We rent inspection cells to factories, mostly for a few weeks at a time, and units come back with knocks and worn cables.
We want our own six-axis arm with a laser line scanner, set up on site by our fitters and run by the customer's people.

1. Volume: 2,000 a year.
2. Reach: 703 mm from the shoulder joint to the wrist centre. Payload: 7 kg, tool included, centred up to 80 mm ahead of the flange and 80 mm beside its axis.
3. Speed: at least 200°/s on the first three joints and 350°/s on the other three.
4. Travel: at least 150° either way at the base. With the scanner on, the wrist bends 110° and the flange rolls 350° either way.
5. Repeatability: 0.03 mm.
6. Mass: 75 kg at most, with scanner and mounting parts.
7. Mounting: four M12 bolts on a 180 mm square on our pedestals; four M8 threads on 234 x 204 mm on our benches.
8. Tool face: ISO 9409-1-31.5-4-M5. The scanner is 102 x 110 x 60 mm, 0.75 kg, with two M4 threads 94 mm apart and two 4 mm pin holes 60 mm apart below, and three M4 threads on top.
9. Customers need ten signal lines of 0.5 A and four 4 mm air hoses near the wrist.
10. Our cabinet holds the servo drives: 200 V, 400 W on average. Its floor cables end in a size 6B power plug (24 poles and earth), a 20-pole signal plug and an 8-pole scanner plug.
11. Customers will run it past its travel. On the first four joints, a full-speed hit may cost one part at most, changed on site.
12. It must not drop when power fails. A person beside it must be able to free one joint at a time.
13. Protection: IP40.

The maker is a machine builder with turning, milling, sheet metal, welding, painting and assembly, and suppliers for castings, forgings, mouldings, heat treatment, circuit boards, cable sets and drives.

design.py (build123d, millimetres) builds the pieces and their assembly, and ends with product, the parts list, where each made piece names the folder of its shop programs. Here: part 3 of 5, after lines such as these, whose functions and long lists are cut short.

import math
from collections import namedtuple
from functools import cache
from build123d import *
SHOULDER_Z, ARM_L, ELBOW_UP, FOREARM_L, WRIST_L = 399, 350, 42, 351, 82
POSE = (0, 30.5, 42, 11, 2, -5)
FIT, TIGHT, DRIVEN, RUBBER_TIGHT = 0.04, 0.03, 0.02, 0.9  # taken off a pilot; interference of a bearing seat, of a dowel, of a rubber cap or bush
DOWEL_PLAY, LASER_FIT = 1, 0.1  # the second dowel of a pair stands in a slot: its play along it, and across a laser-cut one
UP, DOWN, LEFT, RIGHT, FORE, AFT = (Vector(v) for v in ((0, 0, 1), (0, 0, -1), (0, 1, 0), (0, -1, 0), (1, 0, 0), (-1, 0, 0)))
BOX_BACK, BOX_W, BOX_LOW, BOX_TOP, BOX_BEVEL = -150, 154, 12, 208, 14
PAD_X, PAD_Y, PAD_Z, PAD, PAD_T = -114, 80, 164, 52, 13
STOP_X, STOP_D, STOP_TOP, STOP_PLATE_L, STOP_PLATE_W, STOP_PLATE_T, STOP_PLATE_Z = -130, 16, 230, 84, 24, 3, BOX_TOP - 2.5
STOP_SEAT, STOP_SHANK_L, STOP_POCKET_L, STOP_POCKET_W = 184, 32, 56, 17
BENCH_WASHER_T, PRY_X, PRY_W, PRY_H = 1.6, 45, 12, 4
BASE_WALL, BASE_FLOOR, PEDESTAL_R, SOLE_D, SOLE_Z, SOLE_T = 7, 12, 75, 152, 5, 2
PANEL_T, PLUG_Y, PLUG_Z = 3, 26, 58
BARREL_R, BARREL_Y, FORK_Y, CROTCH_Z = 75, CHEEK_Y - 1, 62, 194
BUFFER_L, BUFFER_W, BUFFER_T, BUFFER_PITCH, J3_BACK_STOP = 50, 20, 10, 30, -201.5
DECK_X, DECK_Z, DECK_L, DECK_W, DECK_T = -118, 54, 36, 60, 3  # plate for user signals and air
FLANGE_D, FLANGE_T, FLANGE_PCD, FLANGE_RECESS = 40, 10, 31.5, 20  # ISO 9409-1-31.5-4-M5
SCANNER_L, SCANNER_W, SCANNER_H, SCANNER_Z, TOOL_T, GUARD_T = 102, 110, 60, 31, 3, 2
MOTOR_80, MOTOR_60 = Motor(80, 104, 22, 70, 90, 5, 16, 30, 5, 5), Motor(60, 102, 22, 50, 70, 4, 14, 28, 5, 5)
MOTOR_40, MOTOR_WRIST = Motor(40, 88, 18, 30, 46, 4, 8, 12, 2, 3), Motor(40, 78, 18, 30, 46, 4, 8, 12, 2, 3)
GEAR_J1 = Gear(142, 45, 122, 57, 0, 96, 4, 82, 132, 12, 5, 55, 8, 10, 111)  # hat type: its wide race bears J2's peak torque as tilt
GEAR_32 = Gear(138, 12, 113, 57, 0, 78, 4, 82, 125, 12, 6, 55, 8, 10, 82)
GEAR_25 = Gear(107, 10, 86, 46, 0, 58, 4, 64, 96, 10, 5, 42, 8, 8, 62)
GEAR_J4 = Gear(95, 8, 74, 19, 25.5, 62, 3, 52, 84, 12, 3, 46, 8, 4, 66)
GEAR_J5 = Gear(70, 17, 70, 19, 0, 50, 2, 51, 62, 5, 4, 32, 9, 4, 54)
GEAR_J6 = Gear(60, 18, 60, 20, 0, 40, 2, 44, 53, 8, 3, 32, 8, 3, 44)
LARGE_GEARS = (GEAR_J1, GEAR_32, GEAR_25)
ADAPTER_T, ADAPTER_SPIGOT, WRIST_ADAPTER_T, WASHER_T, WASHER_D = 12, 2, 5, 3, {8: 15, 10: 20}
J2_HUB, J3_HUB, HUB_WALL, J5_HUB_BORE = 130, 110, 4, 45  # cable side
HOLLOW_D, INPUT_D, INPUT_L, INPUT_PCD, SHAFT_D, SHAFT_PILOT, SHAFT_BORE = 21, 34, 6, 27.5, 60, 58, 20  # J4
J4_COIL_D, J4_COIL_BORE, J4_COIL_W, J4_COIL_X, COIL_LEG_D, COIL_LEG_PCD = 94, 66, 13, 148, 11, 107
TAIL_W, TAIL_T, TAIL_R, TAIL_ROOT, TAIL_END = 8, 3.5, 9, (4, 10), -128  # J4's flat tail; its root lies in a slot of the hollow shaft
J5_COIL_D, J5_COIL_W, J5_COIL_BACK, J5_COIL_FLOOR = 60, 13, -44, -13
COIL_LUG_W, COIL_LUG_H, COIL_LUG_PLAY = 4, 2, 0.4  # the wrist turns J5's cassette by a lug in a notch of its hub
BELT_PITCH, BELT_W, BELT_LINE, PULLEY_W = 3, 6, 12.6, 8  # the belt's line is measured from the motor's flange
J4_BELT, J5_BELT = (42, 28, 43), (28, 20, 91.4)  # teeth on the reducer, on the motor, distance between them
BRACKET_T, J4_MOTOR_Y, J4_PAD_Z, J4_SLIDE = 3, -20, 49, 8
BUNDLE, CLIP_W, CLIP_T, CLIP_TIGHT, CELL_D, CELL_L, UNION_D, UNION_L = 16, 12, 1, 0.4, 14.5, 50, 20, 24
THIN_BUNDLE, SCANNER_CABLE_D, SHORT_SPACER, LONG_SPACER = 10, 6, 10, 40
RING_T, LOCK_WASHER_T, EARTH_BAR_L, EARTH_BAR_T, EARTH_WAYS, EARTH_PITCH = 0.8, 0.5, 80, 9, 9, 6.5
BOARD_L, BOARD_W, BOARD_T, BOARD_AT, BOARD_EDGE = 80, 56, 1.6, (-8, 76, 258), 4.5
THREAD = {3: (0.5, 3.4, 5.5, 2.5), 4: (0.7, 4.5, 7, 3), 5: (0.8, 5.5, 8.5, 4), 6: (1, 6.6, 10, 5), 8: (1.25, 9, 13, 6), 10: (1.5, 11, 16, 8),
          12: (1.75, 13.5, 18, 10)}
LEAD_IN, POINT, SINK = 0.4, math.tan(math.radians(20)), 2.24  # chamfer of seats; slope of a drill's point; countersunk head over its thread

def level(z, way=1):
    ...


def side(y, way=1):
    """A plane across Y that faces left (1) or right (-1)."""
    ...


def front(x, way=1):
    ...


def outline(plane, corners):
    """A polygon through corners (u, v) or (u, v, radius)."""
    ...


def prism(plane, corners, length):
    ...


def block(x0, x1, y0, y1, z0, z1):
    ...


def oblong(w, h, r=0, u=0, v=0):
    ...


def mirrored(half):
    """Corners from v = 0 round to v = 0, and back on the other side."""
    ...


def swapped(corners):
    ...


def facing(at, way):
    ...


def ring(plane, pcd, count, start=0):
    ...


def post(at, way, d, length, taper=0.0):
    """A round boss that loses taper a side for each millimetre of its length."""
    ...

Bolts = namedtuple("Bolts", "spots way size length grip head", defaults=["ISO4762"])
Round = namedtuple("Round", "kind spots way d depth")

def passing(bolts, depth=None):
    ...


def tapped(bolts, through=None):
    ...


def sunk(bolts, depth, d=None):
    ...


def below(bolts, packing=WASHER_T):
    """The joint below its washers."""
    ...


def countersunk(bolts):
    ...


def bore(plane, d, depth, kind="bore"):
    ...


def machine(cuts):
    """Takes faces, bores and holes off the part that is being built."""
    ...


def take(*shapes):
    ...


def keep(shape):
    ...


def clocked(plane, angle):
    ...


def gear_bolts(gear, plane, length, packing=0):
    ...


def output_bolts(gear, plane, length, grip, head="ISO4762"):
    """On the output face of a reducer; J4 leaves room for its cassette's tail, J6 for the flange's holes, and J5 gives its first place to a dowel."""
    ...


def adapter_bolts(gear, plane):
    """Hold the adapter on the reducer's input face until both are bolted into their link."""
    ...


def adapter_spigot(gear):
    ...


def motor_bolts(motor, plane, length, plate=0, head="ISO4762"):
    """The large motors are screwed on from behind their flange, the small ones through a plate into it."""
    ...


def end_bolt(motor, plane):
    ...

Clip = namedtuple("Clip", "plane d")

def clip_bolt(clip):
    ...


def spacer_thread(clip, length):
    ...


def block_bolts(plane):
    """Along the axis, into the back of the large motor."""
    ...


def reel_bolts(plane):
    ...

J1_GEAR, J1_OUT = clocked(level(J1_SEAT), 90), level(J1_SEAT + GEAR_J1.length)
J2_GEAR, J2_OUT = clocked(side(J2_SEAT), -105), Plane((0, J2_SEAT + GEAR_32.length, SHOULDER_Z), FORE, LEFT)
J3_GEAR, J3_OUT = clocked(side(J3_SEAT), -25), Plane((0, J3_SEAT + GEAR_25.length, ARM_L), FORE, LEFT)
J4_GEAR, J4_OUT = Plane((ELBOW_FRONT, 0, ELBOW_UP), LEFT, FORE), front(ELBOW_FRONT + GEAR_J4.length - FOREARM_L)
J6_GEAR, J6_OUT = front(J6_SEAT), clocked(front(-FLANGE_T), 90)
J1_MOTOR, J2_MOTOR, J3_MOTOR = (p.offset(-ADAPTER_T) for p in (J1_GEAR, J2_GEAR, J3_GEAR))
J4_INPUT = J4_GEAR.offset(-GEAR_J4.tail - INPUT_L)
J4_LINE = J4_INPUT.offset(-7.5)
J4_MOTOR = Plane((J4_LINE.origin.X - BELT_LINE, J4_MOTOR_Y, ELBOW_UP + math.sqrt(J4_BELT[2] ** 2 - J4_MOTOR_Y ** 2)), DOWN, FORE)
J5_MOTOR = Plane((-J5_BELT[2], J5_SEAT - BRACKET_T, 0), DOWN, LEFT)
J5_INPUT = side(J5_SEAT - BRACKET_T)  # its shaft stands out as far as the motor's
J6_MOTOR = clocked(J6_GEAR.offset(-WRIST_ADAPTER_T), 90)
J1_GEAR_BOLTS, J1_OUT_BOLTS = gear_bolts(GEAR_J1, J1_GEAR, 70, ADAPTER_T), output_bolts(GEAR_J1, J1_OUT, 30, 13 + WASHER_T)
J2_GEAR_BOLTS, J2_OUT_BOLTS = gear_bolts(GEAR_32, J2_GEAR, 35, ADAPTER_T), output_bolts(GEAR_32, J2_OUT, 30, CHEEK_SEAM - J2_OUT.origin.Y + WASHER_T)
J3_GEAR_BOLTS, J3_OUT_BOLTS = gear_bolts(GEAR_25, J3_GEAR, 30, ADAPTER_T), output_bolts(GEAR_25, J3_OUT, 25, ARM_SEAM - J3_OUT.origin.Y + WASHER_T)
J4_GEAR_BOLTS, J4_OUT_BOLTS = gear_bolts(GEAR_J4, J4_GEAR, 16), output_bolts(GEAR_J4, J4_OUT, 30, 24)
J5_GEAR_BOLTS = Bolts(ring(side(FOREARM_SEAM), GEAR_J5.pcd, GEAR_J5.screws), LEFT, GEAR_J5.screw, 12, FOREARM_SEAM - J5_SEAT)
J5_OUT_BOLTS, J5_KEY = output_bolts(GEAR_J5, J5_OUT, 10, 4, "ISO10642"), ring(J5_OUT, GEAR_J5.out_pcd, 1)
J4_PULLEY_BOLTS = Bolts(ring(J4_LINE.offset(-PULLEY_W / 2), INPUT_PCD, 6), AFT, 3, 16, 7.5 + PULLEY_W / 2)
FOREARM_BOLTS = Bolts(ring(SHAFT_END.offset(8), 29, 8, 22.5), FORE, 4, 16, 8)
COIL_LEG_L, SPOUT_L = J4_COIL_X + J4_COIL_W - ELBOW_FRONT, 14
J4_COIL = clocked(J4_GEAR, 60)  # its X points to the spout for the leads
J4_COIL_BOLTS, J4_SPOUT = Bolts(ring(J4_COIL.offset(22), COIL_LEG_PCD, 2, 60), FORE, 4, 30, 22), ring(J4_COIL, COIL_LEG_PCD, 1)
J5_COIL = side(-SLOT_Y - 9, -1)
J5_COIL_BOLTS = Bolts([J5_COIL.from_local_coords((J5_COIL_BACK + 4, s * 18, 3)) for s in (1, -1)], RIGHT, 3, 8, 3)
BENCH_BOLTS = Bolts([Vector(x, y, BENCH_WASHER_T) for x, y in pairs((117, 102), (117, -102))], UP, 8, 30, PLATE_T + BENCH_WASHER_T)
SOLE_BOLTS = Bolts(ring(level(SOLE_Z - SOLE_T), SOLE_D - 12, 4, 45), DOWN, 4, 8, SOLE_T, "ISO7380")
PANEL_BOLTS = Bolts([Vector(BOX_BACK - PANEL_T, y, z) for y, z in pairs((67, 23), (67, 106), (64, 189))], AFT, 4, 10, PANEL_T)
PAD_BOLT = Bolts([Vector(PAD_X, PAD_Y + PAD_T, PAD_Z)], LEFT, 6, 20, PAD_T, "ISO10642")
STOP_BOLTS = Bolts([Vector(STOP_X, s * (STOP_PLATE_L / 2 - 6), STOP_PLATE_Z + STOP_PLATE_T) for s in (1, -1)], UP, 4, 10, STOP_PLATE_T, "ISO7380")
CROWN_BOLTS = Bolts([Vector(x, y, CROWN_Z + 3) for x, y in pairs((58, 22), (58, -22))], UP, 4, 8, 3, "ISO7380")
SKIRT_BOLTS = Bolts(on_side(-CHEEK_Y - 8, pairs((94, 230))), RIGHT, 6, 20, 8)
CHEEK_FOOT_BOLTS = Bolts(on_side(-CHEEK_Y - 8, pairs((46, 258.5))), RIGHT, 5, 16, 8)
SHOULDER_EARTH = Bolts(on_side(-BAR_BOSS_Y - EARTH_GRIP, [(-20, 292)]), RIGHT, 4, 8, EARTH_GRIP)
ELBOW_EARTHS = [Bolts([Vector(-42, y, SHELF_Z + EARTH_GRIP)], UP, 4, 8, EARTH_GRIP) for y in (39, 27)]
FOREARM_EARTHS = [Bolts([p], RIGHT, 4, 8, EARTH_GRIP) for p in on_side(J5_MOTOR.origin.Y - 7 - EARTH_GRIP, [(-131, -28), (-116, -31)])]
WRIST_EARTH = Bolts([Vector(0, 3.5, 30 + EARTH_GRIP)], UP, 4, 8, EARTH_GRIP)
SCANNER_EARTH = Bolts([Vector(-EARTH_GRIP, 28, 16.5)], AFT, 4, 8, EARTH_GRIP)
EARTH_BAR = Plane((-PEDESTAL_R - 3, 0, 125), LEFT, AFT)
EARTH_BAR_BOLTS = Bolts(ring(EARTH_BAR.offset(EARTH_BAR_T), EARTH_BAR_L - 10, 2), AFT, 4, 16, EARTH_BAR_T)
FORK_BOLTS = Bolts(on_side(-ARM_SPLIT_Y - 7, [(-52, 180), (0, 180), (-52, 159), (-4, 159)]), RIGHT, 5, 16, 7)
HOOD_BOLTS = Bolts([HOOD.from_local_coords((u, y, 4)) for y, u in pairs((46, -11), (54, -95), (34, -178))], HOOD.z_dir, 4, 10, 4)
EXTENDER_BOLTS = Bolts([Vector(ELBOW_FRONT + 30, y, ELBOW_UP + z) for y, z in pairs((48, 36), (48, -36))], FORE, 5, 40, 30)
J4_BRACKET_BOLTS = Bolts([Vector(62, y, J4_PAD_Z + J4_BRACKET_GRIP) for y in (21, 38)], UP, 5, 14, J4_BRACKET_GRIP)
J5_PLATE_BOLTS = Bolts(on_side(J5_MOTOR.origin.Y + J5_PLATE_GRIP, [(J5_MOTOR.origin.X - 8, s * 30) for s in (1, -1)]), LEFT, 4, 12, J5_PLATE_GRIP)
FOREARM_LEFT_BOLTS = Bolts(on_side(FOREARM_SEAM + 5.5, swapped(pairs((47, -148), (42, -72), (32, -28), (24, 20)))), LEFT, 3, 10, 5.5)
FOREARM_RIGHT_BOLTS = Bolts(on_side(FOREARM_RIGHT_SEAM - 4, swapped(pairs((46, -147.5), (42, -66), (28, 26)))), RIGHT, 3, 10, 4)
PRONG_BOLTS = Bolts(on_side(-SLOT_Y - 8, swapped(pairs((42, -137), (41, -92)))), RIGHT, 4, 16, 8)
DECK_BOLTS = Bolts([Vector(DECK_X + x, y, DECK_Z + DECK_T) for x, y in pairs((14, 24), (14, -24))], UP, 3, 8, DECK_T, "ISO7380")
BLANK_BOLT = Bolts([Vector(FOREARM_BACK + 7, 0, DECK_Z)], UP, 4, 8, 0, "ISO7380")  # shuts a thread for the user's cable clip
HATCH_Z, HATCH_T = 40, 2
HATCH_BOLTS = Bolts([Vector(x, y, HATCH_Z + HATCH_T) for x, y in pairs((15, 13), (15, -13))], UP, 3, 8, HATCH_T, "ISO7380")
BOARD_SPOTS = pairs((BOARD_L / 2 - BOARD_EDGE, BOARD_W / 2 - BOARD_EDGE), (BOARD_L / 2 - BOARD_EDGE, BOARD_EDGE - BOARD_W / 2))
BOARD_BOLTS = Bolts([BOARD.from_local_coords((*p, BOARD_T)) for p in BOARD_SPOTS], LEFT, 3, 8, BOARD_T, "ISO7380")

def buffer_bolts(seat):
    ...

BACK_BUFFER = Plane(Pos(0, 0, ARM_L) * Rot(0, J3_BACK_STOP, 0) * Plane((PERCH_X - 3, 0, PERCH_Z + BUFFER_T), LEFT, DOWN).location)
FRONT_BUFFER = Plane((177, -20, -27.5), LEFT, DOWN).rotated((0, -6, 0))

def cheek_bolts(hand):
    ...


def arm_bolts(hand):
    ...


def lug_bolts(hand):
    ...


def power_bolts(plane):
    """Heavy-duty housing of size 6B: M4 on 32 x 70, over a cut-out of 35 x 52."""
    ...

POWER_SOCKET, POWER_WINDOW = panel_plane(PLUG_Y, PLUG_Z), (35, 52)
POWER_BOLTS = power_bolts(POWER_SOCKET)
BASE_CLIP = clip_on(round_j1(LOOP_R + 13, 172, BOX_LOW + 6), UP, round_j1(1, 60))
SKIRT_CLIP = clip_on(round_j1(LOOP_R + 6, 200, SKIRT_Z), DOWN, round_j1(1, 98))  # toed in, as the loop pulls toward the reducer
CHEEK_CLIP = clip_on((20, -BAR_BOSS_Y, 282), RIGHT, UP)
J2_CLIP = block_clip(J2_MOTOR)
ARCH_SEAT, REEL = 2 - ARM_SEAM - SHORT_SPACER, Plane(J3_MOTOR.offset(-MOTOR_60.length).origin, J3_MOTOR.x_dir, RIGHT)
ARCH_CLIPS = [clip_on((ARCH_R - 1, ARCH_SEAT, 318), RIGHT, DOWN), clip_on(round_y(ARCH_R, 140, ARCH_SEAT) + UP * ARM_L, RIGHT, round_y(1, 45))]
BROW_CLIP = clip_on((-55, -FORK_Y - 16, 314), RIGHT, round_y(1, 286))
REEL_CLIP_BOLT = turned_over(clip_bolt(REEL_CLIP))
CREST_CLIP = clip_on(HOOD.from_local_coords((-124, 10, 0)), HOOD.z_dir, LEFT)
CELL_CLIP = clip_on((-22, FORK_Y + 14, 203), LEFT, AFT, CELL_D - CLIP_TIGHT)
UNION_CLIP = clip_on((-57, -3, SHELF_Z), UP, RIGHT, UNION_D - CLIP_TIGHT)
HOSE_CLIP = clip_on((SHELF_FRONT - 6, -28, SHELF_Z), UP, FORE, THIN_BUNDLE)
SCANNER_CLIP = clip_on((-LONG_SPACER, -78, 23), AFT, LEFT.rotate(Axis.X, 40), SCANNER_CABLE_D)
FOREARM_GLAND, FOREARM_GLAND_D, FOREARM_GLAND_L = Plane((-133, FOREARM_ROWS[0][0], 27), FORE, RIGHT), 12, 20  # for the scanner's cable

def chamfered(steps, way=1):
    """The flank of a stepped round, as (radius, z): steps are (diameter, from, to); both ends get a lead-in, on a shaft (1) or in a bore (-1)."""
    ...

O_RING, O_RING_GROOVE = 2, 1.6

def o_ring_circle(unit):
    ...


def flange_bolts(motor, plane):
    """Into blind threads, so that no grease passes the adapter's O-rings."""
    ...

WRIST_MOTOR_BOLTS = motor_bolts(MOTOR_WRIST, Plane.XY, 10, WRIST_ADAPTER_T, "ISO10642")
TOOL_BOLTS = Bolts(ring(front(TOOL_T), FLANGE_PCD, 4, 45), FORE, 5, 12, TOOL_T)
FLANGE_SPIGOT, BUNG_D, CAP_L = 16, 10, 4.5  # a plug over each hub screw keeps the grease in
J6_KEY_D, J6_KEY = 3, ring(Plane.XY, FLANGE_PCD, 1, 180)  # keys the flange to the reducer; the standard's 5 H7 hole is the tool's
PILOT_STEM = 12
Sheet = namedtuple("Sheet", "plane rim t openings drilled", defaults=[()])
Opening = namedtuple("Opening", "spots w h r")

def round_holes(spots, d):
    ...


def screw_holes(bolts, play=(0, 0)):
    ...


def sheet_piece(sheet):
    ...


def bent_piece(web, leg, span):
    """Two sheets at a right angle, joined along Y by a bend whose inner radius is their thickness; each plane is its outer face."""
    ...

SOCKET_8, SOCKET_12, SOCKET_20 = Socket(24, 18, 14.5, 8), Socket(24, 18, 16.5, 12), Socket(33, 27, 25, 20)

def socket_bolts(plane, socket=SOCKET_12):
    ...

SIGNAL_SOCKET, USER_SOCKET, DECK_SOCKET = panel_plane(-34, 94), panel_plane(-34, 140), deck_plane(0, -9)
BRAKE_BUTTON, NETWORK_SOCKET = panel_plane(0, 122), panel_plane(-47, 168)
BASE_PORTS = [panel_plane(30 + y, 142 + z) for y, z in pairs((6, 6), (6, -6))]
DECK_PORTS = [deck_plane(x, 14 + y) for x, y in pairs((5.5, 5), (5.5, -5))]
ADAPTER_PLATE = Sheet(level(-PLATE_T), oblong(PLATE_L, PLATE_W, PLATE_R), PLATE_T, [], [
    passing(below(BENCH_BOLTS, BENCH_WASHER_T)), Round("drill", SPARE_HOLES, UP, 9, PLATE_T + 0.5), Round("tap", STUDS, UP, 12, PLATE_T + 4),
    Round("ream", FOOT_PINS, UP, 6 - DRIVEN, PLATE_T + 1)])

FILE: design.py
BOTTOM_COVER = Sheet(level(SOLE_Z - SOLE_T), SOLE_D, SOLE_T, [screw_holes(SOLE_BOLTS)])
STOP_PLATE = Sheet(level(STOP_PLATE_Z), oblong(STOP_PLATE_W, STOP_PLATE_L, 5, STOP_X), STOP_PLATE_T,
                   [screw_holes(STOP_BOLTS), Opening([(STOP_X, 0, 0)], STOP_POCKET_W, STOP_POCKET_L, 6)])  # edges the stop pin's pocket
CONNECTOR_PLATE = Sheet(front(BOX_BACK - PANEL_T),
                        swapped(mirrored([(BOX_LOW + 3, BOX_W / 2 - 3, 4), (BOX_TOP - BOX_BEVEL - 2, BOX_W / 2 - 3, 4),
                                          (BOX_TOP - 5, BOX_W / 2 - BOX_BEVEL - 2, 4)])), PANEL_T,
                        [screw_holes(PANEL_BOLTS), Opening([POWER_SOCKET.origin], *POWER_WINDOW, 2),
                         round_holes([SIGNAL_SOCKET.origin], SOCKET_20.tail + 0.5), round_holes([USER_SOCKET.origin], SOCKET_12.tail + 0.5),
                         round_holes([NETWORK_SOCKET.origin], SOCKET_8.tail + 0.5), round_holes([BRAKE_BUTTON.origin], 12.2)],
                        [*[tapped(b) for b in (POWER_BOLTS, socket_bolts(SIGNAL_SOCKET, SOCKET_20), socket_bolts(USER_SOCKET), socket_bolts(NETWORK_SOCKET))],
                         Round("tap", [p.origin for p in BASE_PORTS], AFT, 5, PANEL_T + 2)])
USER_PLATE = Sheet(level(DECK_Z), oblong(DECK_L, DECK_W, 4, DECK_X), DECK_T,
                   [screw_holes(DECK_BOLTS), round_holes([DECK_SOCKET.origin], SOCKET_12.tail + 0.5)],
                   [tapped(socket_bolts(DECK_SOCKET)), Round("tap", [p.origin for p in DECK_PORTS], UP, 5, DECK_T + 2)])
WRIST_LID = Sheet(level(HATCH_Z), oblong(39, 35, 4), HATCH_T, [screw_holes(HATCH_BOLTS)])
J4_MOTOR_BOLTS, J5_MOTOR_BOLTS = (motor_bolts(MOTOR_40, plane, 10, BRACKET_T) for plane in (J4_MOTOR, J5_MOTOR))

J5_MOTOR_PLATE = Sheet(side(J5_MOTOR.origin.Y), oblong(46, 72, 5, J5_MOTOR.origin.X), BRACKET_T,
                       [round_holes([J5_MOTOR.origin], MOTOR_40.pilot + 0.2), screw_holes(J5_MOTOR_BOLTS), screw_holes(J5_PLATE_BOLTS, (4, 0))])
J4_HEEL_X, J4_HEEL_Z, J4_BEND = J4_MOTOR.origin.X - BRACKET_T, J4_PAD_Z + 2 * BRACKET_T, (11, 48)
J4_BRACKET_WEB = Sheet(Plane((J4_MOTOR.origin.X + BRACKET_T, 0, 0), RIGHT, AFT),
                       [(-J4_BEND[1], J4_HEEL_Z), (-J4_BEND[0], J4_HEEL_Z), (-J4_BEND[0], 57.5), (42.5, 57.5, 4), (42.5, 102.5, 6), (-3, 102.5, 6),
                        (-16, 76, 10), (-J4_BEND[1], 66, 6)], BRACKET_T,
                       [round_holes([J4_MOTOR.origin], MOTOR_40.pilot + 0.2), screw_holes(J4_MOTOR_BOLTS)])
J4_BRACKET_FOOT = Sheet(level(J4_PAD_Z), [(J4_HEEL_X, J4_BEND[0]), (J4_HEEL_X, J4_BEND[1]), (54, J4_BEND[1], 3), (54, J4_BEND[0], 3)], BRACKET_T,
                        [screw_holes(J4_BRACKET_BOLTS, (0, J4_SLIDE))])
TOOL_HEEL_Z, TOOL_BEND = SCANNER_Z - GUARD_T - 2 * TOOL_T, (-78, SCANNER_W / 2)
WING_SPOTS = [Vector(16, s * (SCANNER_W / 2 - 8), SCANNER_Z) for s in (1, -1)]
SCANNER_PINS, SCANNER_SLOT = [Vector(16, s * 30, SCANNER_Z) for s in (1, -1)], 4 + LASER_FIT
GUARD_BOLTS = Bolts([Vector(x, y, SCANNER_Z + SCANNER_H + GUARD_T) for x, y in ((7, 49), (7, -49), (88, 0))], UP, 4, 8, GUARD_T)
SCANNER_SOCKET = Plane((TOOL_T, 34, SCANNER_Z + 31), LEFT, AFT)  # its plug clears the forearm all round
SCANNER_BRACKET_WEB = Sheet(front(0), [(-20, -36, 2), (20, -36, 2), (22, 10, 6), (TOOL_BEND[1], 16, 3), (TOOL_BEND[1], TOOL_HEEL_Z),
                                       (TOOL_BEND[0], TOOL_HEEL_Z), (TOOL_BEND[0], 14, 3)], TOOL_T,
                            [screw_holes(TOOL_BOLTS)],
                            [Round("ream", [Vector(0, 0, FLANGE_PCD / 2)], AFT, 5 - DRIVEN, TOOL_T + 1), bore(front(0, -1), PILOT_STEM, TOOL_T + 1, "ream"),
                             spacer_thread(SCANNER_CLIP, LONG_SPACER), tapped(SCANNER_EARTH)])
SCANNER_BRACKET_LEG = Sheet(Plane((0, 0, SCANNER_Z - GUARD_T), LEFT, DOWN),
                            [(TOOL_BEND[0], 2 * TOOL_T), (TOOL_BEND[1], 2 * TOOL_T), (TOOL_BEND[1], 25, 3), (TOOL_BEND[0], 25, 3)], TOOL_T,
                            [round_holes(WING_SPOTS, THREAD[4][1]), Opening(SCANNER_PINS[1:], SCANNER_SLOT + DOWEL_PLAY, SCANNER_SLOT, SCANNER_SLOT / 2)],
                            [Round("ream", [SCANNER_PINS[0] + DOWN * GUARD_T], UP, 4, TOOL_T + 1)])
SPLASH_PLATE = Sheet(level(SCANNER_Z - GUARD_T), oblong(122, SCANNER_W, 1, TOOL_T + 61), GUARD_T, [round_holes(WING_SPOTS + SCANNER_PINS, THREAD[4][1])])
FRONT_GUARD = Sheet(level(SCANNER_Z + SCANNER_H),
                    mirrored([(SCANNER_L, 9, 1), (SCANNER_L - 12, 9, 1), (SCANNER_L - 12, 34, 1), (SCANNER_L, 34, 1), (SCANNER_L, SCANNER_W / 2, 1),
                              (0, SCANNER_W / 2, 1)]), GUARD_T,
                    [screw_holes(GUARD_BOLTS)])


def make_adapter_plate():
    return sheet_piece(ADAPTER_PLATE)


def make_bottom_cover():
    return sheet_piece(BOTTOM_COVER)


def make_stop_plate():
    return sheet_piece(STOP_PLATE)


def make_connector_plate():
    return sheet_piece(CONNECTOR_PLATE)


def make_user_plate():
    return sheet_piece(USER_PLATE)


def make_wrist_lid():
    return sheet_piece(WRIST_LID)


def make_j5_motor_plate():
    return sheet_piece(J5_MOTOR_PLATE)


def make_j4_motor_bracket():
    return bent_piece(J4_BRACKET_WEB, J4_BRACKET_FOOT, J4_BEND)


def make_scanner_bracket():
    return bent_piece(SCANNER_BRACKET_WEB, SCANNER_BRACKET_LEG, TOOL_BEND)


def make_splash_plate():
    return sheet_piece(SPLASH_PLATE)


def make_front_guard():
    return sheet_piece(FRONT_GUARD)


def make_encoder_board():
    return sheet_piece(Sheet(Plane.XY, oblong(BOARD_L, BOARD_W), BOARD_T, [round_holes(BOARD_SPOTS, 3.2)]))


# ---------------------------------------------------------------- bought drives

BASED = (Align.CENTER, Align.CENTER, Align.MIN)
PLAY = 0.3  # between the parts of a unit that turn in each other


def plain(spots, way, d, depth):
    return Round("spotface", spots, way, d, depth)


def revolved(profile, cuts=()):
    with BuildPart() as part:
        with BuildSketch(Plane.XZ):
            Polygon(*dict.fromkeys(profile), align=None)
        revolve(axis=Axis.Z)
        machine(cuts)
    return part.part


def cap_radius(motor):
    return 8 + motor.frame / 4


def motor_sockets(motor):
    """Mouths of the sockets for power with brake, and for the encoder, on the flat of the end cap; the wrist's motor has leads there."""
    return [Vector(x, cap_radius(motor) - 8, motor.cap / 2 - motor.length + 5 * (motor is MOTOR_WRIST)) for x in (7, -7)]


def plug_pockets(planes, columns=3):
    """Takes the sockets for a two-row Micro-Fit and a JST GH 7 out of the part that is being built."""
    for plane, size in zip(planes, ((3 * columns + 1.2, 7.2, 12.4), (10.3, 4.5, 6.4))):
        with Locations(plane):
            Box(*size, mode=Mode.SUBTRACT)


def motor_threads(motor):
    if motor.frame == MOTOR_40.frame:
        return [plain(ring(Plane.XY, motor.pcd, 4, 45), UP, motor.screw, 8)]
    bolts = block_bolts(Plane.XY) if motor is MOTOR_80 else reel_bolts(level(-motor.length, -1))
    return [plain(below(bolts, bolts.grip).spots, bolts.way, bolts.size, 9)]


def rotor_profile(motor, play=0):
    back, r = motor.cap + 6 - motor.length - play, motor.shaft / 2 + play / 6
    return [(0, back), (r, back), (r, back + 20), (motor.frame / 4 + play, back + 20), (motor.frame / 4 + play, play - 12), (r, play - 12),
            (r, motor.reach - 0.5), (r - 0.5, motor.reach), (0, motor.reach)]


def shaft_key(motor, start=None):
    return block(0, motor.shaft / 2 + 0.4 * motor.key, -motor.key / 2, motor.key / 2, motor.reach / 3 if start is None else start, motor.reach)


def shaft_thread(motor):
    return [plain([Vector(0, 0, motor.reach)], UP, motor.end_screw, 2.5 * motor.end_screw)]


@cache
def make_servo_case(motor):
    frame, body, r = motor.frame, motor.length - motor.cap, cap_radius(motor)
    with BuildPart() as case:
        with BuildSketch():
            RectangleRounded(frame, frame, 6)
        extrude(amount=-body)
        Cylinder((motor.pilot - FIT) / 2, 2.5, align=BASED)
        with BuildSketch(level(-0.62 * body)):  # joint between stator and brake
            Rectangle(frame + 2, frame + 2)
            RectangleRounded(frame - 1, frame - 1, 5.5, mode=Mode.SUBTRACT)
        extrude(amount=1, mode=Mode.SUBTRACT)
        if frame > 40:
            with BuildSketch(level(-frame / 10)):
                with GridLocations(frame, frame, 2, 2):
                    RectangleRounded(0.35 * frame, 0.35 * frame, 5)
            extrude(amount=-body, mode=Mode.SUBTRACT)
            machine([passing(motor_bolts(motor, Plane.XY, 0))])
        with BuildSketch(level(-body)):
            Circle(r)
            with Locations((0, r)):
                Rectangle(2 * r, 16, mode=Mode.SUBTRACT)
        extrude(amount=-motor.cap)
        if motor is not MOTOR_WRIST:
            plug_pockets([facing(mouth, LEFT) for mouth in motor_sockets(motor)])
        take(revolved(rotor_profile(motor, PLAY)))
        machine(motor_threads(motor))
    return case.part


@cache
def make_servo_rotor(motor):
    with BuildPart() as rotor:
        add([revolved(rotor_profile(motor)), shaft_key(motor)])
        machine(shaft_thread(motor))
    return rotor.part


def gear_levels(gear):
    """Where the cup's rim, the back of the output and the crossed rollers lie."""
    back = gear.length - max(0.35 * gear.length, 9.5)
    return 3 * (gear in (GEAR_J4, GEAR_J5)) - gear.tail, back, (back + gear.length - gear.proud) / 2


def gear_centre_hole(gear):
    return HOLLOW_D / 2 if gear is GEAR_J4 else BUNG_D / 2 if gear.od > 100 else 3.5


def housing_threads(gear):
    if gear is GEAR_J5:
        return [plain(ring(Plane.XY, gear.pcd, gear.screws), DOWN, gear.screw, 8)]
    return [plain(below(adapter_bolts(gear, Plane.XY), 6).spots, DOWN, 4, 8)] * (gear in LARGE_GEARS)


def housing_holes(gear):
    recess = [bore(level(0, -1), adapter_spigot(gear), ADAPTER_SPIGOT + 0.5)] * (gear in LARGE_GEARS)
    return housing_threads(gear) + recess + [passing(gear_bolts(gear, Plane.XY, 0))] * (gear is not GEAR_J5)


def output_threads(gear):
    return [plain(output_bolts(gear, level(gear.length), 0, 0).spots, UP, gear.out_screw, max(1.6 * gear.out_screw, 7.5))]


@cache
def make_reducer_housing(gear):
    """Circular spline and outer ring of the crossed roller bearing."""
    (rim, back, race), top = gear_levels(gear), gear.length - gear.proud
    body, od, out, cup = (gear.body - FIT) / 2, (gear.od - FIT) / 2, gear.race / 2 - 1.95, gear.cup / 2 + PLAY
    mouth = {GEAR_J4: HOLLOW_D / 2 + 2.55, GEAR_J5: MOTOR_40.shaft / 2 + 0.05}.get(gear, cup)
    tail = [(body, -gear.tail), (body, 0)] if gear.tail else []
    return revolved([(mouth, -gear.tail), *tail, (od, 0), (od, gear.flange), (body, gear.flange), (body, top), (out, top), (out, race + 2),
                     (out + 2, race), (out, race - 2), (out, back - PLAY), (cup, back - PLAY), (cup, rim), (mouth, rim)], housing_holes(gear))


@cache
def make_reducer_output(gear):
    """Flexible cup and inner ring of the crossed roller bearing."""
    (rim, back, race), out, cup, hole = gear_levels(gear), (gear.out - FIT) / 2, gear.cup / 2, gear_centre_hole(gear)
    land, top, face = (gear.race - FIT) / 2 - 2, gear.length - gear.proud, level(gear.length)
    step = [(land, top), (out, top)] * (gear is GEAR_J1)
    pilot = {GEAR_J5: [plain(ring(face, gear.out_pcd, 1), UP, 4, 6)],
             GEAR_J6: [plain([face.origin], UP, FLANGE_SPIGOT, 2), plain([J6_KEY[0] + face.origin], UP, J6_KEY_D, 5)]}.get(gear, [])
    return revolved([(hole, gear.length), (hole, back - 1.3), (cup - 0.6, back - 1.3), (cup - 0.6, rim + 0.5), (cup, rim + 0.5), (cup, back - 0.7),
                     (0.6 * cup, back - 0.7), (0.6 * cup, back), (land, back),
                     (land, race - 2), (land + 2, race), (land, race + 2), *step, (out, gear.length - LEAD_IN), (out - LEAD_IN, gear.length)],
                    output_threads(gear) + pilot)


def wave_disc(gear, hub, shift=0):
    rim, r = gear_levels(gear)[0] + shift + 1, gear.cup / 2 - 0.6 - PLAY
    return [(hub, rim), (r, rim), (r, rim + gear.cup / 8 - 2.5), (hub, rim + gear.cup / 8 - 2.5)]


def keyed_seat(motor):
    """Takes the blind bore, the keyway and the end screw's hole out of the hub that is being built."""
    Cylinder(motor.shaft / 2, motor.reach, align=BASED, mode=Mode.SUBTRACT)
    take(shaft_key(motor, 0))
    machine([passing(end_bolt(motor, Plane.XY))])


@cache
def make_wave_generator(gear, motor, adapter):
    """Drawn from the motor's flange."""
    hub, end = motor.shaft / 2 + motor.key + 1, end_bolt(motor, Plane.XY).spots[0].Z
    with BuildPart() as generator:
        add(revolved([(0, 3.5), (hub, 3.5), *wave_disc(gear, hub, adapter), (hub, end), (0, end)]))
        keyed_seat(motor)
    return generator.part


J4_INPUT_THREADS = [plain(ring(level(-GEAR_J4.tail - INPUT_L), INPUT_PCD, 6), DOWN, 3, 5.2)]


def make_j4_input():
    end, wall, top = -GEAR_J4.tail - INPUT_L, HOLLOW_D / 2 + 2.5, gear_levels(GEAR_J4)[1] - 2
    return revolved([(HOLLOW_D / 2, end), (INPUT_D / 2, end), (INPUT_D / 2, -GEAR_J4.tail - PLAY), (wall, -GEAR_J4.tail - PLAY),
                     *wave_disc(GEAR_J4, wall), (wall, top), (HOLLOW_D / 2, top)], J4_INPUT_THREADS)


def make_j5_input():
    """Wave generator on a shaft with the motor's keyed end."""
    r = MOTOR_40.shaft / 2
    disc = [(u, BRACKET_T - z) for u, z in wave_disc(GEAR_J5, r)][2::-1]
    with BuildPart() as shaft:
        add([revolved([(0, disc[0][1]), *disc, (r, MOTOR_40.reach), (0, MOTOR_40.reach)]), shaft_key(MOTOR_40)])
        machine(shaft_thread(MOTOR_40))
    return shaft.part


def pitch_radius(teeth):
    return teeth * BELT_PITCH / 2 / math.pi


def belt_point(belt, s, h=0):
    """The point that lies s along the loop, clockwise from the top of the reducer's pulley, and h outside the pitch line."""
    r1, r2, span = pitch_radius(belt[0]), pitch_radius(belt[1]), belt[2]
    lean = math.asin((r1 - r2) / span)
    run, angle = span * math.cos(lean), math.pi / 2 - lean
    for (x0, ra), (x1, rb), wrap in (((0, r1), (span, r2), math.pi - 2 * lean), ((span, r2), (0, r1), 4 * math.pi)):
        if s < run:
            return Vector(x0 + (ra + h) * math.cos(angle) + s * math.sin(angle), (ra + h) * math.sin(angle) - s * math.cos(angle))
        if s < run + rb * wrap:
            return Vector(x1 + (rb + h) * math.cos(angle - (s - run) / rb), (rb + h) * math.sin(angle - (s - run) / rb))
        s, angle = s - run - rb * wrap, angle - wrap


def belt_teeth(belt):
    return round(2 * belt[2] / BELT_PITCH + (belt[0] + belt[1]) / 2)


def belt_phases(belt):
    """Where a belt tooth lies on each of the two pulleys, in degrees."""
    on_reducer = belt_point(belt, (belt_teeth(belt) - 6.5) * BELT_PITCH)
    on_motor = belt_point(belt, (belt[2] // BELT_PITCH + 5.5) * BELT_PITCH) - FORE * belt[2]
    return [math.degrees(math.atan2(p.Y, p.X)) for p in (on_reducer, on_motor)]


def make_belt(belt):
    tooth = ((-1, -0.4), (-0.45, -1.45), (0.45, -1.45), (1, -0.4))  # HTD 3M
    r1, r2 = (pitch_radius(n) + 0.8 for n in belt[:2])
    a = belt_point(belt, 0, 0.8)
    b = a * (r2 / r1) + FORE * belt[2]
    with BuildPart() as band:
        with BuildSketch(level(-BELT_W / 2)):
            with BuildLine():
                Line(b, a)
                ThreePointArc(a, (-r1, 0), (a.X, -a.Y))
                Line((a.X, -a.Y), (b.X, -b.Y))
                ThreePointArc((b.X, -b.Y), (belt[2] + r2, 0), b)
            make_face()
            Polygon(*[belt_point(belt, (k + 0.5) * BELT_PITCH + u, h) for k in range(belt_teeth(belt)) for u, h in tooth][::-1], align=None,
                    mode=Mode.SUBTRACT)
        extrude(amount=BELT_W)
    return band.part


def toothed_rim(teeth, middle, phase=0):
    r = pitch_radius(teeth) - 0.4
    with BuildPart() as rim:
        with BuildSketch(level(middle)):
            Circle(r)
            with PolarLocations(r - 0.2, teeth, phase):
                Circle(1.08, mode=Mode.SUBTRACT)
        extrude(amount=PULLEY_W / 2, both=True)
        if teeth == J4_BELT[1]:  # one pulley of each pair guides the belt, which slides off the other
            with Locations(*[(0, 0, middle + s * (PULLEY_W / 2 - 0.25)) for s in (1, -1)]):
                Cylinder(r + 2, 0.5)
    return rim.part


@cache
def make_pulley(teeth):
    """Drawn from the motor's flange."""
    with BuildPart() as pulley:
        add([toothed_rim(teeth, BELT_LINE), post((0, 0, BRACKET_T + 0.6), UP, 14, 6)])
        keyed_seat(MOTOR_40)
        machine([sunk(end_bolt(MOTOR_40, Plane.XY), 4)])
    return pulley.part


J4_BELT_PLANE = Plane(J4_LINE.origin, (0, J4_MOTOR_Y, J4_MOTOR.origin.Z - ELBOW_UP), FORE)
J5_BELT_PLANE = Plane(J5_INPUT.offset(BELT_LINE).origin, AFT, LEFT)
J4_ROTOR, J5_ROTOR = (clocked(Plane(motor.origin, plane.x_dir, plane.z_dir), belt_phases(belt)[1])
                      for motor, plane, belt in ((J4_MOTOR, J4_BELT_PLANE, J4_BELT), (J5_MOTOR, J5_BELT_PLANE, J5_BELT)))
J5_SHAFT = clocked(J5_BELT_PLANE.offset(-BELT_LINE), belt_phases(J5_BELT)[0])


def make_hollow_pulley():
    """Drawn from the end of the reducer's hollow input."""
    phase = belt_phases(J4_BELT)[0] + J4_INPUT.x_dir.get_angle(J4_BELT_PLANE.x_dir)
    with BuildPart() as pulley:
        add([toothed_rim(J4_BELT[0], PULLEY_W / 2 - J4_PULLEY_BOLTS.grip, phase), post((0, 0, -4), UP, INPUT_D + 3, 5.5)])
        machine([plain([Vector(0, 0, 1.5)], UP, INPUT_D + FIT, 1.5), plain([Vector()], UP, HOLLOW_D, 12),
                 plain(ring(Plane.XY, INPUT_PCD, 6), UP, THREAD[3][1], 12)])
    return pulley.part


@cache
def make_bearing_ring(size, outer):
    d, od, w = size
    mid, face, s = (d + od) / 4, (od if outer else d) / 2, 1 if outer else -1
    land = mid + s * 0.05
    return revolved([(land, 0), (face - s * 0.3, 0), (face, 0.3), (face, w - 0.3), (face - s * 0.3, w), (land, w), (land, 0.7 * w),
                     (land + 0.2 * w, w / 2), (land, 0.3 * w)][::s])


def make_lip_seal(d, od, w):
    shape = [(0.9, 0), (1, 0.1), (1, 0.9), (0.9, 1), (0.7, 1), (0.7, 0.3), (0.35, 0.3), (0.35, 0.9), (0.2, 0.9), (0, 0.7), (0.18, 0.3), (0.18, 0)]
    return revolved([(d / 2 + u * (od - d) / 2, v * w) for u, v in shape])


@cache
def make_o_ring(unit):
    with BuildPart() as seal:
        Torus(o_ring_circle(unit) / 2, O_RING / 2)
    return seal.part


def coil_case(bore_r, d, low, high):
    """The ring that holds a cassette's coil, with a groove for the rib of its rotor."""
    mid = (low + high) / 2
    return revolved([(bore_r, low), (d / 2, low), (d / 2, high), (bore_r, high), (bore_r, mid + 1.5), (bore_r + 1.5, mid), (bore_r, mid - 1.5)])


def coil_rib(r, low, high):
    mid = (low + high) / 2
    return [(r - 0.1, low), (r - 0.1, mid - 1.6), (r + 1.5, mid), (r - 0.1, mid + 1.6), (r - 0.1, high)]


def make_j4_cassette_case():
    """Drawn from the elbow housing's front face."""
    low, bolts = COIL_LEG_L - J4_COIL_W, J4_COIL_BOLTS._replace(spots=[J4_COIL.to_local_coords(p) for p in J4_COIL_BOLTS.spots], way=UP)
    legs = [Vector(p.X, p.Y, COIL_LEG_L) for p in bolts.spots]
    with BuildPart() as case:
        add(coil_case(J4_COIL_BORE / 2 + 3, J4_COIL_D, low, COIL_LEG_L))
        for p, length in (*[(p, COIL_LEG_L) for p in legs], (Vector(COIL_LEG_PCD / 2, 0, COIL_LEG_L), COIL_LEG_L + SPOUT_L)):
            add([post(p, DOWN, COIL_LEG_D, length), prism(Plane(p, (p.X, p.Y, 0), DOWN), oblong(8, 9, 0, -4), J4_COIL_W)])
        machine([passing(bolts), sunk(bolts, COIL_LEG_L - bolts.grip, 7.5)])
    return case.part


def make_j4_cassette_rotor():
    """Drawn from the reducer's output face."""
    r, high = J4_COIL_BORE / 2, COIL_LEG_L - GEAR_J4.length
    with BuildPart() as rotor:
        add(revolved([(r, high - J4_COIL_W), *coil_rib(r + 3, high - J4_COIL_W, high), (r, high)]))
        add([block(-TAIL_W / 2, TAIL_W / 2, -r - 1, TAIL_T - TAIL_R, *TAIL_ROOT),
             block(-TAIL_W / 2, TAIL_W / 2, -TAIL_R, TAIL_T - TAIL_R, TAIL_ROOT[0], TAIL_END - J4_OUT.origin.X)])
    return rotor.part


J5_COIL_IN = [Plane((J5_COIL_BACK, y, 6), LEFT, AFT) for y in (-6, 7.5)]
J5_COIL_OUT = [Plane((10, y, J5_COIL_FLOOR), LEFT, UP) for y in (7, -7)]


def make_j5_cassette_case():
    with BuildPart() as case:
        add([coil_case(J5_HUB_BORE / 2, J5_COIL_D, 1, J5_COIL_W), block(J5_COIL_BACK, 4 - J5_COIL_D / 2, -14.5, 14.5, 1, J5_COIL_W),
             prism(Plane.XY, oblong(8, 44, 3, J5_COIL_BACK + 4), J5_COIL_BOLTS.grip)])
        plug_pockets(J5_COIL_IN, 4)
        machine([passing(J5_COIL_BOLTS._replace(spots=[J5_COIL.to_local_coords(p) for p in J5_COIL_BOLTS.spots], way=UP))])
    return case.part


def make_j5_cassette_rotor():
    """A cup in the wrist's hub: the J6 motor's leads come through the open half of its floor to the sockets on the other."""
    r, low = J5_HUB_BORE / 2, J5_COIL_FLOOR - 7
    with BuildPart() as rotor:
        add(revolved([(0, low), (r - 1, low), (r + TIGHT / 2, J5_COIL_FLOOR), (r + TIGHT / 2, 0), *coil_rib(r, 1, J5_COIL_W), (r - 1.6, J5_COIL_W),
                      (r - 1.6, J5_COIL_FLOOR), (0, J5_COIL_FLOOR)]))
        add(block(r - 1, r + COIL_LUG_H, -COIL_LUG_W / 2, COIL_LUG_W / 2, -COIL_LUG_H, 0))
        take(block(-r - 1, 0, -r - 1, r + 1, low, J5_COIL_FLOOR))
        plug_pockets(J5_COIL_OUT, 4)
    return rotor.part


# ---------------------------------------------------------------- fasteners, fittings and the scanner


def hexagon(across, z, height):
    with BuildPart() as bar:
        with BuildSketch(level(z)):
            RegularPolygon(across / 2, 6, major_radius=False)
        extrude(amount=height)
    return bar.part


@cache
def make_screw(head, size, length):
    r, rim, key = size / 2, THREAD[size][2] / 2, THREAD[size][3]
    crown = {"ISO4762": [(r, 0), (rim, 0), (rim, 0.9 * size), (rim - 0.1 * size, size)],
             "ISO7380": [(r, 0), (0.95 * size, 0), (0.95 * size, 0.1 * size), (0.75 * size, 0.36 * size), (0.42 * size, 0.55 * size)],
             "ISO10642": [(r, r - SINK * r), (SINK * r, 0)]}[head]
    with BuildPart() as screw:
        add(revolved([(0, -length), (0.8 * r, -length), (r, 0.2 * r - length), *crown, (0, crown[-1][1])]))
        take(hexagon(key if head == "ISO4762" else round(1.3 * size) / 2, crown[-1][1], -0.45 * size))
    return screw.part


@cache
def make_dowel(d, length):
    return revolved([(0, 0), *chamfered([(d, 0, length)]), (0, length)])


@cache
def make_stud(d, length):
    return revolved([(0, -length), *chamfered([(d, -length, 0)]), (0, 0)])


@cache
def make_sleeve(d, od, length):
    return revolved([(d / 2, 0), (od / 2, 0), (od / 2, length), (d / 2, length)])


@cache
def make_nut(size, across, height):
    with BuildPart() as nut:
        add(hexagon(across, 0, height))
        keep(revolved([(size / 2, 0), (0.48 * across, 0), (0.6 * across, 0.07 * across), (0.6 * across, height - 0.07 * across),
                       (0.48 * across, height), (size / 2, height)]))
    return nut.part


@cache
def make_wing_nut():
    with BuildPart() as nut:
        Cone(4, 3.2, 5.2, align=BASED)
        add(prism(side(0.8, -1), swapped(mirrored([(1.8, 3), (8.6, 10.6, 1), (10.8, 7, 1), (5, 2.6)])), 1.6))
        Hole(2)
    return nut.part


@cache
def make_clip(d):
    with BuildPart() as clip:
        with BuildSketch(Plane.YZ):
            Circle(d / 2 + CLIP_T)
            with Locations((0, -d / 2 - CLIP_T)):
                Rectangle(d / 2 + 10.5, 2 * CLIP_T, align=Align.MIN)
            Circle(d / 2, mode=Mode.SUBTRACT)
        extrude(amount=CLIP_W / 2, both=True)
        machine([passing(clip_bolt(Clip(Plane.XY, d)))])
    return clip.part


SPACER_STUD = 6


def spacer_threads(length):
    return (threaded([plain([Vector()], UP, 4, SPACER_STUD)], male=True)["threads"] + threaded([plain([UP * length], UP, 4, SPACER_STUD + 1)])["threads"])


@cache
def make_spacer(length):
    with BuildPart() as spacer:
        add([hexagon(7, 0, length), post((0, 0, 0), DOWN, 4, SPACER_STUD)])
        machine([plain([UP * length], UP, 4, SPACER_STUD + 1)])
    return spacer.part


def make_rubber_pad():
    with BuildPart() as pad:
        extrude(outline(side(PAD_Y, -1), oblong(PAD, PAD, 7, PAD_X, PAD_Z)), PAD_T, dir=LEFT)
        fillet(pad.faces().sort_by(Axis.Y)[-1].edges(), 2.5)
        machine([passing(PAD_BOLT), countersunk(PAD_BOLT)])
    return pad.part


@cache
def make_buffer():
    with BuildPart() as pad:
        extrude(outline(Plane.XY, oblong(BUFFER_L, BUFFER_W, 3)), BUFFER_T)
        fillet(pad.faces().sort_by(Axis.Z)[-1].edges(), 1.5)
        machine([passing(buffer_bolts(Plane.XY)), sunk(buffer_bolts(Plane.XY), BUFFER_T, 8.5)])
    return pad.part


def make_cable_bush():
    """Round the hoses, the earth wire and the tail of J4's cassette."""
    with BuildPart() as bush:
        add(make_sleeve(THIN_BUNDLE, SHAFT_BORE + RUBBER_TIGHT, FOREARM_BOLTS.grip))
        take(block(-TAIL_W / 2, TAIL_W / 2, -TAIL_R, 0, 0, FOREARM_BOLTS.grip))
    return bush.part


UNION, UNION_PCD = facing(UNION_CLIP.plane.origin + LEFT * 6, RIGHT), 11


def make_hose_union():
    return revolved([(0, -UNION_L / 2), *chamfered([(UNION_D, -UNION_L / 2, UNION_L / 2)]), (0, UNION_L / 2)],
                    [plain(ring(level(UNION_L / 2), UNION_PCD, 4, 45), UP, 2.5, UNION_L)])


def make_earth_bar():
    ways = [Vector((k - (EARTH_WAYS - 1) / 2) * EARTH_PITCH, 0, 0) for k in range(EARTH_WAYS)]
    with BuildPart() as bar:
        Box(EARTH_BAR_L, 8, EARTH_BAR_T, align=BASED)
        add([post(p + UP * EARTH_BAR_T, UP, 5, 3) for p in ways])  # clamping screws
        machine([plain([p + (0, 4, 4) for p in ways], LEFT, 4, 8),
                 passing(EARTH_BAR_BOLTS._replace(spots=[EARTH_BAR.to_local_coords(p) for p in EARTH_BAR_BOLTS.spots], way=UP))])
    return bar.part


def make_cable_tie():
    """Round the right cheek of the upper arm."""
    cheek = outline(Plane.XY, [(-17.5, 0.05), (-12.7, -5.3), (-40.5, -51), (-45, -53.5), (-60, -54.2), (-140, -54.2, 3), (-158.5, -33.5, 3), (-159.8, 0.05)])
    with BuildPart() as tie:
        with BuildSketch(Plane((44, -FORK_Y, 166)).rotated((0, 42, 0))):
            offset(cheek, 1.2)
            with Locations((-16, -17)):
                Rectangle(5, 6)
            add(cheek, mode=Mode.SUBTRACT)
        extrude(amount=3.6)
    return tie.part


@cache
def make_sealing_cap(d):
    r, hollow = (d + RUBBER_TIGHT) / 2, d / 2 - 2
    return revolved([(0, 3), (hollow, 3), (hollow, 0), (r - 0.5, 0), (r, 0.5), (r, CAP_L), (0, CAP_L)])


HOOD_W, HOOD_H, HOOD_L, SOCKET_L, SOCKET_H, GLAND_L = 43, 60, 68, 80, 16, 24  # heavy-duty connector, size 6B


def make_power_socket():
    with BuildPart() as socket:
        with BuildSketch():
            RectangleRounded(HOOD_W, HOOD_H, 4)
        extrude(amount=SOCKET_H)
        with BuildSketch():
            RectangleRounded(HOOD_W, SOCKET_L, 4)
        extrude(amount=POWER_BOLTS.grip)
        with BuildSketch(level(3)):
            RectangleRounded(HOOD_W - 4, HOOD_H - 3, 2)
        extrude(amount=SOCKET_H, mode=Mode.SUBTRACT)
        with BuildSketch(level(-PANEL_T - 2)):
            RectangleRounded(POWER_WINDOW[0] - 0.6, POWER_WINDOW[1] - 0.6, 2)
        extrude(amount=PANEL_T + 10)
        machine([passing(power_bolts(Plane.XY))])
    return socket.part


def make_power_plug():
    with BuildPart() as hood:
        for z, w, h in ((0, HOOD_W, HOOD_H), (26, HOOD_W, HOOD_H), (HOOD_L, HOOD_W - 4, 39)):
            with BuildSketch(level(z)):
                RectangleRounded(w, h, 4)
        loft(ruled=True)
        with BuildSketch():
            RectangleRounded(HOOD_W - 4, HOOD_H - 3, 2)
        extrude(amount=8 - SOCKET_H)
        with GridLocations(HOOD_W - 4, HOOD_H - 6, 2, 2):  # locking screws in their ears
            Cylinder(4.5, 26, align=BASED)
            Cylinder(3, 33, align=BASED)
    return hood.part


def make_gland():
    with BuildPart() as gland:
        add([hexagon(33, 0, 6), hexagon(33, 11, 9), revolved([(0, 0), (15, 0), (15, GLAND_L - 3), (12.5, GLAND_L), (0, GLAND_L)])])
    return gland.part


def make_forearm_gland():
    r = FOREARM_GLAND_D / 2
    with BuildPart() as gland:
        add([hexagon(14, 0, 4), hexagon(14, 8, 7),
             revolved([(0, -6), (r, -6), (r, FOREARM_GLAND_L - 3), (r - 1.5, FOREARM_GLAND_L), (0, FOREARM_GLAND_L)])])
        Hole(SCANNER_CABLE_D / 2)
    return gland.part


@cache
def make_round_socket(size):
    with BuildPart() as socket:
        with BuildSketch():
            RectangleRounded(size.flange, size.flange, 3)
        extrude(amount=3)
        add(revolved([(0, -PANEL_T - 2), (size.tail / 2, -PANEL_T - 2), (size.tail / 2, 1), (8.5, 1), (8.5, 7), (9.5, 7), (9.5, 16.5), (9, 17),
                      (7.5, 17), (7.5, 9), (0, 9)]))
        with Locations((0, 0, -PANEL_T - 2)):  # header for a JST PHD plug
            Box(size.poles + 2.2, 5.4, 4.7, align=BASED, mode=Mode.SUBTRACT)
        machine([passing(socket_bolts(Plane.XY, size)), plain(ring(level(9), 10, size.poles), UP, 1.2, 3)])
    return socket.part


def make_socket_cap():
    return revolved([(0, 11), (7.5, 11), (7.5, 17), (9.5, 17), (9.5, 18), (8.5, 19), (0, 19)])


SIGNAL_PLUG_L = 48


@cache
def make_signal_plug():
    return revolved([(0, 9), (7.5, 9), (7.5, 17), (11, 17), (11, 29), (9, 30), (9, 40), (5, SIGNAL_PLUG_L), (0, SIGNAL_PLUG_L)])


BARB_L = PANEL_T + 5


@cache
def make_air_port():
    with BuildPart() as port:
        add([hexagon(7, 0, 5), revolved([(0, -BARB_L), (1.6, -BARB_L), (1.6, -PANEL_T - 1), (2.5, -PANEL_T - 1), (2.5, 1), (3.2, 1), (3.2, 7),
                                         (0, 7)])])
        Hole(1)
    return port.part


def make_brake_button():
    """Its cap lies 4.5 mm down in a guard collar."""
    return revolved([(0, -18), (5, -18), (5, -10), (6, -10), (6, 0), (9, 0), (9, 8), (7.5, 8), (7, 2), (4.5, 2), (4.5, 3.5), (0, 3.5)])


SCANNER_NOSE = 11
SCANNER_THREADS = [plain(WING_SPOTS, DOWN, 4, 7), plain([p - UP * GUARD_T for p in GUARD_BOLTS.spots], UP, 4, 7)]
SCANNER_WINDOWS = [Plane((TOOL_T + SCANNER_L - 3, s * SCANNER_W / 4, SCANNER_Z + SCANNER_H / 2), LEFT, FORE) for s in (1, -1)]  # laser and camera
SCANNER_PLUG_L = 56


def scanner_slice(x, length):
    return prism(front(x), oblong(SCANNER_W, SCANNER_H, 2, 0, SCANNER_Z + SCANNER_H / 2), length)

def make_scanner():
    with BuildPart() as case:
        add(scanner_slice(TOOL_T, SCANNER_L - SCANNER_NOSE))
        take(prism(front(TOOL_T), oblong(26, SCANNER_H - 10, 2, -28, SCANNER_Z + SCANNER_H / 2), 4))
        machine([*SCANNER_THREADS, plain(SCANNER_PINS, DOWN, 4 - DRIVEN, 6)])
    return case.part


@cache
def make_scanner_window():
    with BuildPart() as glass:
        Box(36, 36, 2, align=BASED)
    return glass.part


def make_scanner_nose():
    with BuildPart() as nose:
        add(scanner_slice(TOOL_T + SCANNER_L - SCANNER_NOSE, SCANNER_NOSE))
        with Locations(*SCANNER_WINDOWS):
            Box(36, 36, 4, align=BASED, mode=Mode.SUBTRACT)
    return nose.part


def make_scanner_socket():
    with BuildPart() as socket:
        add([hexagon(16, 2, 9), revolved([(0, 0), (11, 0), (11, 2), (7.5, 2), (7.5, 17), (0, 17)])])
        add([post(p, UP, 2.4, 1.2) for p in ring(level(2), 19.2, 3, 30)])  # heads of the flange's screws
        machine([plain([Vector(0, 0, 17)], UP, 10, 8)])
    return socket.part


def make_scanner_plug():
    ribs = [(r, z + h) for z in (44, 48, 52) for r, h in ((4, 0), (4, 1.5), (5, 1.5), (5, 4))]
    return revolved([(0, 9), (5, 9), (5, 17), (7.8, 17), (7.8, 24), (7.3, 24.5), (6, 44), *ribs, (0, SCANNER_PLUG_L)])


# ---------------------------------------------------------------- assembly

BASE = Pos(0, 0, BENCH_BOLTS.length - BENCH_WASHER_T) * Rot(0, 0, 180)  # the tips of the screws in the bench are the lowest points
SHOULDER = BASE * Rot(0, 0, POSE[0])
ARM = SHOULDER * Pos(0, 0, SHOULDER_Z) * Rot(0, POSE[1], 0)
ELBOW = ARM * Pos(0, 0, ARM_L) * Rot(0, POSE[2], 0)
FOREARM = ELBOW * Pos(FOREARM_L, 0, ELBOW_UP) * Rot(POSE[3], 0, 0)
WRIST = FOREARM * Rot(0, POSE[4], 0)
TOOL = WRIST * Pos(WRIST_L, 0, 0) * Rot(POSE[5], 0, 0)
BUNGS = ((SHOULDER, J1_OUT), (SHOULDER, J2_OUT), (ARM, J3_OUT), (TOOL, J6_OUT.offset(FLANGE_T - 6)))

# Every set of screws: the body that it moves with, the frame that it is drawn in, and its joint.
FIXINGS = {
    "bench": ("base", BASE, BENCH_BOLTS), "bottom cover": ("base", BASE, SOLE_BOLTS), "connector plate": ("base", BASE, PANEL_BOLTS),
    "pad": ("base", BASE, PAD_BOLT), "base clip": ("base", BASE, clip_bolt(BASE_CLIP)),
    "power socket": ("base", BASE, POWER_BOLTS), "signal socket": ("base", BASE, socket_bolts(SIGNAL_SOCKET, SOCKET_20)),
    "user socket": ("base", BASE, socket_bolts(USER_SOCKET)), "earth bar": ("base", BASE, EARTH_BAR_BOLTS),
    "network socket": ("base", BASE, socket_bolts(NETWORK_SOCKET)), "stop plate": ("base", BASE, STOP_BOLTS),
    "J1 adapter": ("base", BASE, adapter_bolts(GEAR_J1, J1_GEAR)), "J2 adapter": ("arm", ARM, adapter_bolts(GEAR_32, J2_GEAR)),
    "J3 adapter": ("elbow", ELBOW, adapter_bolts(GEAR_25, J3_GEAR)),
    "back buffer": ("arm", ARM, buffer_bolts(BACK_BUFFER)), "front buffer": ("elbow", ELBOW, buffer_bolts(FRONT_BUFFER)),
    "J1 motor": ("base", BASE, flange_bolts(MOTOR_80, J1_MOTOR)), "J1 hub": ("J1 rotor", BASE, end_bolt(MOTOR_80, J1_MOTOR)),
    "J1 reducer": ("base", BASE, J1_GEAR_BOLTS), "J1 output": ("shoulder", SHOULDER, J1_OUT_BOLTS),
    "skirt clip": ("shoulder", SHOULDER, clip_bolt(SKIRT_CLIP)), "cheek clip": ("shoulder", SHOULDER, clip_bolt(CHEEK_CLIP)),
    "crown": ("shoulder", SHOULDER, CROWN_BOLTS), "lug": ("shoulder", SHOULDER, lug_bolts(1)),
    "shoulder earth": ("shoulder", SHOULDER, SHOULDER_EARTH),
    "skirt": ("shoulder", SHOULDER, SKIRT_BOLTS), "cheek foot": ("shoulder", SHOULDER, CHEEK_FOOT_BOLTS),
    "left shoulder cover": ("shoulder", SHOULDER, cheek_bolts(1)), "right shoulder cover": ("shoulder", SHOULDER, cheek_bolts(-1)),
    "J2 motor": ("arm", ARM, flange_bolts(MOTOR_80, J2_MOTOR)), "J2 hub": ("J2 rotor", ARM, end_bolt(MOTOR_80, J2_MOTOR)),
    "J2 reducer": ("arm", ARM, J2_GEAR_BOLTS), "J2 output": ("shoulder", SHOULDER, J2_OUT_BOLTS), "J2 clip": ("arm", ARM, clip_bolt(J2_CLIP)),
    "fork": ("arm", ARM, FORK_BOLTS), "fork clip": ("arm", ARM, clip_bolt(ARCH_CLIPS[0])), "board": ("arm", ARM, BOARD_BOLTS),
    "arch clip": ("arm", ARM, clip_bolt(ARCH_CLIPS[1])), "brow clip": ("arm", ARM, clip_bolt(BROW_CLIP)),
    "clip block": ("arm", ARM, block_bolts(J2_MOTOR)),
    "cell clip": ("arm", ARM, clip_bolt(CELL_CLIP)),
    "left arm cover": ("arm", ARM, arm_bolts(1)), "right arm cover": ("arm", ARM, arm_bolts(-1)),
    "J3 motor": ("elbow", ELBOW, flange_bolts(MOTOR_60, J3_MOTOR)), "J3 hub": ("J3 rotor", ELBOW, end_bolt(MOTOR_60, J3_MOTOR)),
    "J3 reducer": ("elbow", ELBOW, J3_GEAR_BOLTS), "J3 output": ("arm", ARM, J3_OUT_BOLTS), "J3 clip": ("elbow", ELBOW, REEL_CLIP_BOLT),
    "drum": ("elbow", ELBOW, reel_bolts(REEL)), "crest clip": ("elbow", ELBOW, clip_bolt(CREST_CLIP)),
    "hose clip": ("elbow", ELBOW, clip_bolt(HOSE_CLIP)),
    "elbow earth": ("elbow", ELBOW, ELBOW_EARTHS[0]), "J4 earth": ("elbow", ELBOW, ELBOW_EARTHS[1]),
    "elbow cover": ("elbow", ELBOW, HOOD_BOLTS), "extender": ("elbow", ELBOW, EXTENDER_BOLTS),
    "J4 motor": ("elbow", ELBOW, J4_MOTOR_BOLTS), "J4 hub": ("J4 rotor", ELBOW, end_bolt(MOTOR_40, J4_MOTOR)),
    "J4 bracket": ("elbow", ELBOW, J4_BRACKET_BOLTS), "union clip": ("elbow", ELBOW, clip_bolt(UNION_CLIP)),
    "J4 pulley": ("J4 input", ELBOW, J4_PULLEY_BOLTS), "J4 reducer": ("elbow", ELBOW, J4_GEAR_BOLTS), "J4 output": ("forearm", FOREARM, J4_OUT_BOLTS),
    "forearm": ("forearm", FOREARM, FOREARM_BOLTS), "prong": ("forearm", FOREARM, PRONG_BOLTS),
    "J4 cassette": ("elbow", ELBOW, J4_COIL_BOLTS), "J5 cassette": ("forearm", FOREARM, J5_COIL_BOLTS),
    "forearm earth": ("forearm", FOREARM, FOREARM_EARTHS[0]), "J5 earth": ("forearm", FOREARM, FOREARM_EARTHS[1]),
    "blank": ("forearm", FOREARM, BLANK_BOLT),
    "user plate": ("forearm", FOREARM, DECK_BOLTS), "deck socket": ("forearm", FOREARM, socket_bolts(DECK_SOCKET)),
    "left forearm cover": ("forearm", FOREARM, FOREARM_LEFT_BOLTS), "right forearm cover": ("forearm", FOREARM, FOREARM_RIGHT_BOLTS),
    "J5 motor": ("forearm", FOREARM, J5_MOTOR_BOLTS), "J5 hub": ("J5 rotor", FOREARM, end_bolt(MOTOR_40, J5_MOTOR)),
    "J5 plate": ("forearm", FOREARM, J5_PLATE_BOLTS),
    "J5 pulley": ("J5 input", FOREARM, end_bolt(MOTOR_40, J5_INPUT)), "J5 reducer": ("forearm", FOREARM, J5_GEAR_BOLTS),
    "J5 output": ("wrist", WRIST, J5_OUT_BOLTS),
    "wrist lid": ("wrist", WRIST, HATCH_BOLTS), "wrist earth": ("wrist", WRIST, WRIST_EARTH),
    "J6 motor": ("wrist", WRIST * J6_MOTOR.location, WRIST_MOTOR_BOLTS), "J6 hub": ("J6 rotor", WRIST, end_bolt(MOTOR_WRIST, J6_MOTOR)),
